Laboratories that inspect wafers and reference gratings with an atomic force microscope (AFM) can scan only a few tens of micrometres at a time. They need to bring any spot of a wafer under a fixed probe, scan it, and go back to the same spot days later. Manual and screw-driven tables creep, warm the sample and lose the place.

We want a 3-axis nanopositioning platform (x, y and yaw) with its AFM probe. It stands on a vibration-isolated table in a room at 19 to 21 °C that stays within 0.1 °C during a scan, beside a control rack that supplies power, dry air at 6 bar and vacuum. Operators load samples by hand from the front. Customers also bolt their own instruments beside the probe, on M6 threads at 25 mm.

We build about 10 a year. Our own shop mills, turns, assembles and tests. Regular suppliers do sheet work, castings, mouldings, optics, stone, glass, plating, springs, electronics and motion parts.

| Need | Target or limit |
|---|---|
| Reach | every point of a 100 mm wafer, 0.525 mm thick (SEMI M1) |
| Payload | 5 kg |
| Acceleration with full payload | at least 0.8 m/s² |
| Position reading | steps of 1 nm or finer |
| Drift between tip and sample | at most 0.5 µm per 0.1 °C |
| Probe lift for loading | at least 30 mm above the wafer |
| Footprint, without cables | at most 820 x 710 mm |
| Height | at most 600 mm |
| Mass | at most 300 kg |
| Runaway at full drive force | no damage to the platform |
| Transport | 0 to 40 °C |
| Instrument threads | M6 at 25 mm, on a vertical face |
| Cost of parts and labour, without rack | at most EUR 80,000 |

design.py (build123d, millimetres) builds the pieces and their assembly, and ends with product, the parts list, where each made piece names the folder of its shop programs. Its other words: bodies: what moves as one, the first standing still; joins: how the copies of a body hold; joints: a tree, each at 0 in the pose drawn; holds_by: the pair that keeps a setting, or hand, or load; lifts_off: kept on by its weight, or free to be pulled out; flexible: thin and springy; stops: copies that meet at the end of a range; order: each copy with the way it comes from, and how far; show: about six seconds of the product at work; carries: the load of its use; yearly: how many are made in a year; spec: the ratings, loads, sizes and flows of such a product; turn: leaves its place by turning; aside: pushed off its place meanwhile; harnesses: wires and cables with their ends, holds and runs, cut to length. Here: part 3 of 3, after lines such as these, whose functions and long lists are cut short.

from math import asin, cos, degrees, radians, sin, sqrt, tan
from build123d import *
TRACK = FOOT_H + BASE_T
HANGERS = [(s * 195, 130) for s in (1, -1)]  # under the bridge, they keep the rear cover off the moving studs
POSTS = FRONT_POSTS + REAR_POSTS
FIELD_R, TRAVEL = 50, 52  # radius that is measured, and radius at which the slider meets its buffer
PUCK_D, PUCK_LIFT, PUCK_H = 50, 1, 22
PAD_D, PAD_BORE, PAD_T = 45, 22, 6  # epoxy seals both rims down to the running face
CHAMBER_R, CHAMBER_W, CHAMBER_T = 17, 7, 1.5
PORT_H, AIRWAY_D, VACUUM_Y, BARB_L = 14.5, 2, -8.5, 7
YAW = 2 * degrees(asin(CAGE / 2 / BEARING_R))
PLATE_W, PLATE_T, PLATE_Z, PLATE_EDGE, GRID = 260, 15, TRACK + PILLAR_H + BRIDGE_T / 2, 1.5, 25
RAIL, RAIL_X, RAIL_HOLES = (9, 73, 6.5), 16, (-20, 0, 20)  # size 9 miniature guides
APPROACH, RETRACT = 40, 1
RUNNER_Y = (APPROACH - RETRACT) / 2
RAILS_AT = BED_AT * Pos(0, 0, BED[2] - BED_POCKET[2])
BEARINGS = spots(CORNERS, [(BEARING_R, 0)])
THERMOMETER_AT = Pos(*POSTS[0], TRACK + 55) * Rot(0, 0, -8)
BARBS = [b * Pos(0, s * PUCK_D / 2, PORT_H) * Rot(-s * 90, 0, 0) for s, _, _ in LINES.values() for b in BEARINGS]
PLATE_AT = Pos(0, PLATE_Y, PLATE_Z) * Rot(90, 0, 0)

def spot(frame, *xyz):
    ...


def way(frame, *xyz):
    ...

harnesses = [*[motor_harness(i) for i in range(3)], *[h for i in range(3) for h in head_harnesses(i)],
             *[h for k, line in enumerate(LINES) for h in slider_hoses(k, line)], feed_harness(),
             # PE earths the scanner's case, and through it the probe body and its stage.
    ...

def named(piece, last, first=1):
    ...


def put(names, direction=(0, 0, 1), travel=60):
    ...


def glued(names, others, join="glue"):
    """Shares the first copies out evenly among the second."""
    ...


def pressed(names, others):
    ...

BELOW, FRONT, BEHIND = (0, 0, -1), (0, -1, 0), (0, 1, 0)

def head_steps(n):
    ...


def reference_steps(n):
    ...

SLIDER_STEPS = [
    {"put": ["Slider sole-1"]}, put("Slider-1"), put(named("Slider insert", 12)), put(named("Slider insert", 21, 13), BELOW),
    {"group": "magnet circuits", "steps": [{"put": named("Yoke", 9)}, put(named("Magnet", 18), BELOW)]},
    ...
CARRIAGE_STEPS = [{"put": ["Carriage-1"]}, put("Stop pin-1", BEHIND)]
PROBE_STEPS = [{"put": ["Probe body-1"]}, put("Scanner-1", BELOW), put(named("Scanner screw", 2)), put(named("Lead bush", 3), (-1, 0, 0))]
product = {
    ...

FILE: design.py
    "joins": [
        *glued(named("Small insert", 9) + named("Insert", 38) + named("Large insert", 6), ["Base-1"]), *glued(named("Insert", 46, 39) + ["Lead clip-1"], ["Bridge-1"]),
        *glued(named("Coil", 6), named("Coil core", 6)), *glued(named("Magnet", 18), named("Yoke", 9)),
        *glued(named("Slider insert", 12) + named("Mirror", 3) + named("Corner seat", 6) + named("Hose elbow", 6), ["Slider-1"]),
        *glued(["Slider-1"] + named("Slider insert", 21, 13), ["Slider sole-1"]), *glued(named("Mirror guard", 3), named("Mirror", 3)), *glued(named("Hose tee", 8), ["Deck-1"]),
        *glued(["Hose clip-1", "Hose clip-3"], ["Mirror guard-2", "Base-1"]), *glued(named("Porous pad", 3), named("Bearing body", 3)),
        *glued(named("Reference mirror", 2), named("Mirror plate", 2)), *glued(named("Beam wedge", 2), ["Head housing-2"]),
        *pressed(named("Yaw dowel", 6), ["Head mount-1", "Yaw mount-1", "Head mount-2"]), *pressed(named("Wafer pin", 2), ["Table-1"]),
        *pressed(["Stop pin-1", "Buffer-1"], ["Carriage-1", "Buffer post-1"]), *pressed(named("Lead bush", 3), ["Probe body-1"]),
        *[join for optic, on in (("Beam splitter", "Head housing"), ("Fold prism", "Head housing"), ("Collimator", "Head housing"),
                                 ("Wave plate", "Beam splitter"), ("Analyser", "Beam splitter"), ("Detector prism", "Analyser"))
          for join in glued(named(optic, 3), named(on, 3))],
        *[[f"Sensor strap-{n}", f"Home sensor-{n}", "clamp"] for n in (1, 2, 3, 4)],
        ["Post clip-1", f"Post-{len(POSTS)}", "clamp"], ["Thermometer clip-1", "Post-1", "clamp"], ["Thermometer clip-1", "Air thermometer-1", "clamp"]],
    "joints": [
        {"name": "x", "type": "slide", "on": "frame", "moves": "hose knee", "at": [0, 0, TRACK], "axis": [1, 0, 0],
         "range": [-TRAVEL, TRAVEL], "lifts_off": True},
        {"name": "y", "type": "turn-slide", "on": "hose knee", "moves": "slider", "at": [0, 0, TRACK], "axis": [0, 1, 0], "about": [0, 0, 1],
         "range": {"slide": [-TRAVEL, TRAVEL], "turn": [-YAW, YAW]}, "lifts_off": True},
        {"name": "approach", "type": "slide", "on": "frame", "moves": "probe", "at": spot(RAILS_AT, RAIL_X, RUNNER_Y, 4), "axis": [0, 0, 1],
         "range": [-APPROACH, RETRACT], "holds_by": ["Actuator-1", "Actuator rod-1"]}],
    "stops": [
        *[{"joint": joint, "at": at, "between": ["Slider-1", "Buffer-1"]} for joint in ("x", "y.slide") for at in (-TRAVEL, TRAVEL)],
        *[{"joint": "y.turn", "at": at, "between": ["Bearing body-1", "Crescent-1"]} for at in (-YAW, YAW)],
        {"joint": "approach", "at": -APPROACH, "between": ["Stop pin-1", "Stop screw-1"]},
        {"joint": "approach", "at": RETRACT, "between": ["Carriage-1", "Actuator bracket-1"]}],
    "harnesses": harnesses,
    "order": [
        {"put": ["Base-1"]}, put(named("Large insert", 6, 4), BELOW), put(named("Foot", 3), BELOW),
        put(named("Small insert", 9) + named("Insert", 38) + named("Large insert", 3)),
        put(named("Coil core", 6)), put(named("Coil", 6)), put(named("Core screw", 12)), put(named("Crescent", 3)), put(named("Crescent screw", 9)),
        put(named("Terminal plate", 3)), put(named("Terminal plate screw", 12)), put(named("Terminal block", 3)), put(named("Terminal screw", 6)),
        put(named("Cable clamp", 3)), put(named("Clamp screw", 6)),
        {"group": "buffer", "steps": [{"put": ["Buffer post-1"]}, put("Buffer-1")]}, put("@buffer"),
        {"group": "slider", "steps": SLIDER_STEPS}, put("@slider", travel=120),
        {"group": "mounts", "steps": [{"put": named("Head mount", 2) + ["Yaw mount-1"]}, put(named("Yaw dowel", 6))]}, put("@mounts"),
        put(named("Mount screw", 12)), put(named("Home sensor", 4)), put(named("Sensor strap", 4)), put(named("Strap screw", 8)),
        {"group": "heads", "steps": [
            {"put": named("Head housing", 3)}, put(named("Pitch screw", 6), BELOW), put(named("Detector board", 3)), put(named("Board screw", 6)),
            put("Beam wedge-1", FRONT), {"put": ["Beam wedge-2"], "path": [[0, 8, 0], [0, 0, 30]]},
            *[put(named(optic, 3)) for optic in ("Beam splitter", "Fold prism", "Wave plate", "Analyser", "Detector prism")],
            *[step for n in (1, 2, 3) for step in head_steps(n)]]},
        put("@heads"), put(named("Head screw", 9)), *reference_steps(1), *reference_steps(2), put(named("Holder screw", 4)),
        # With the slider afloat, heads, wedges and references are aimed for full fringe contrast; then the lids go on.
        put(named("Head lid", 3)), put(named("Lid screw", 12)),
        put(named("Post", len(POSTS))), put(named("Hose clip", 3, 2)), put("Post clip-1"),
        put("Thermometer clip-1"), put("Air thermometer-1", way(THERMOMETER_AT, 1, 0, 0)),
        {"group": "bridge", "steps": [{"put": ["Bridge-1"]}, put(named("Insert", 42, 39), FRONT), put(named("Insert", 44, 43)),
                                      put(named("Insert", 46, 45), BELOW), put(named("Hanger", 2), BELOW)]},
        put(named("Pillar", 2)), put("@bridge"), put(named("Bridge washer", 2)), put(named("Bridge bolt", 2), travel=260),
        put("Probe plate-1", FRONT), put(named("Plate screw", 4), FRONT),
        {"group": "bed", "steps": [{"put": ["Stage bed-1"]}, put("Stop screw-1", BELOW), put("Stop nut-1", BELOW)]},
        put("@bed", FRONT), put(named("Bed screw", 4), FRONT),
        put(["Guide rail-1", "Guide runner-1"], FRONT), put(["Guide rail-2", "Guide runner-2"], FRONT), put(named("Rail screw", 4), FRONT),
        # The runners are slid down to uncover the top holes.
        {**put(named("Rail screw", 6, 5), FRONT), "aside": {runner: [0, 0, -30] for runner in named("Guide runner", 2)}},
        {"group": "carriage", "steps": CARRIAGE_STEPS}, put("@carriage", FRONT), put(named("Carriage screw", 8), FRONT),
        {"group": "probe", "steps": PROBE_STEPS}, put("@probe", FRONT), put(named("Probe screw", 2), FRONT, 70),
        put("Lead clip-1", BEHIND), put("Probe hood-1"), put("Hood screw-1", FRONT),
        put("Actuator bracket-1"), put(named("Bracket screw", 2), travel=90), put(["Actuator-1", "Actuator rod-1"]), put("Stem screw-1", (1, 0, 0)),
        put("Rear cover-1", BEHIND, 420), put("Front cover-1", FRONT, 420), put(named("Cover cap", len(POSTS))), put(named("Cover screw", len(POSTS))),
        *[put(named(piece, len(POSTS + HANGERS), len(POSTS) + 1), BELOW, 25) for piece in ("Cover cap", "Cover screw")]],
    "show": [{"move": {"x": 50}, "seconds": 0.8}, {"move": {"x": 0, "y.slide": -50}, "seconds": 0.8}, {"move": {"x": -50, "y.slide": 0}, "seconds": 0.8},
             {"move": {"x": -15, "y.slide": 10}, "seconds": 0.6}, {"move": {"approach": -APPROACH}, "seconds": 1},
             *[{"move": {"x": x, "y.slide": y}, "seconds": 0.4} for x, y in ((15, 5), (-15, 0), (15, -5))],
             {"move": {"approach": 0, "x": 0, "y.slide": 0}, "seconds": 1}],
    "carries": [{"on": ["Table-1"], "newtons": 50}],
    "spec": {"size": [820, 710, None], "grams": 300000, "bar": 6, "wafer": 100, "range_c": [19, 21], "volts": 24, "watts": 30,
             "mates": [["Probe plate-1", "table holes M6", spot(PLATE_AT, 0, GRID, PLATE_T), list(FRONT)]],
             "wetted": named("Bearing body", 3) + named("Porous pad", 3),
             "loads": [{"on": "Table-1", "newtons": 50}, {"in": "Bearing body-1", "bar": 6}],
             # Supply to the back of the pad, whose pores lead on to the film, and the vacuum line; one bearing of three
             "flows": [{"of": "air", "bar": 6, "bore": 1.2, "in": spot(BARBS[0], 0, 0, BARB_L - 1),
                        "out": spot(BEARINGS[0], 0, -CHAMBER_R, PAD_T + CHAMBER_T / 2)},
                       {"of": "air", "bore": 1.2, "in": spot(BEARINGS[0], 0, VACUUM_Y, PUCK_LIFT + 1), "out": spot(BARBS[3], 0, 0, BARB_L - 1)}],
             "work": [{"drive": "approach", "by": "motor", "out": "approach", "travel": APPROACH, "newtons": 10, "rated": 40}]},
}
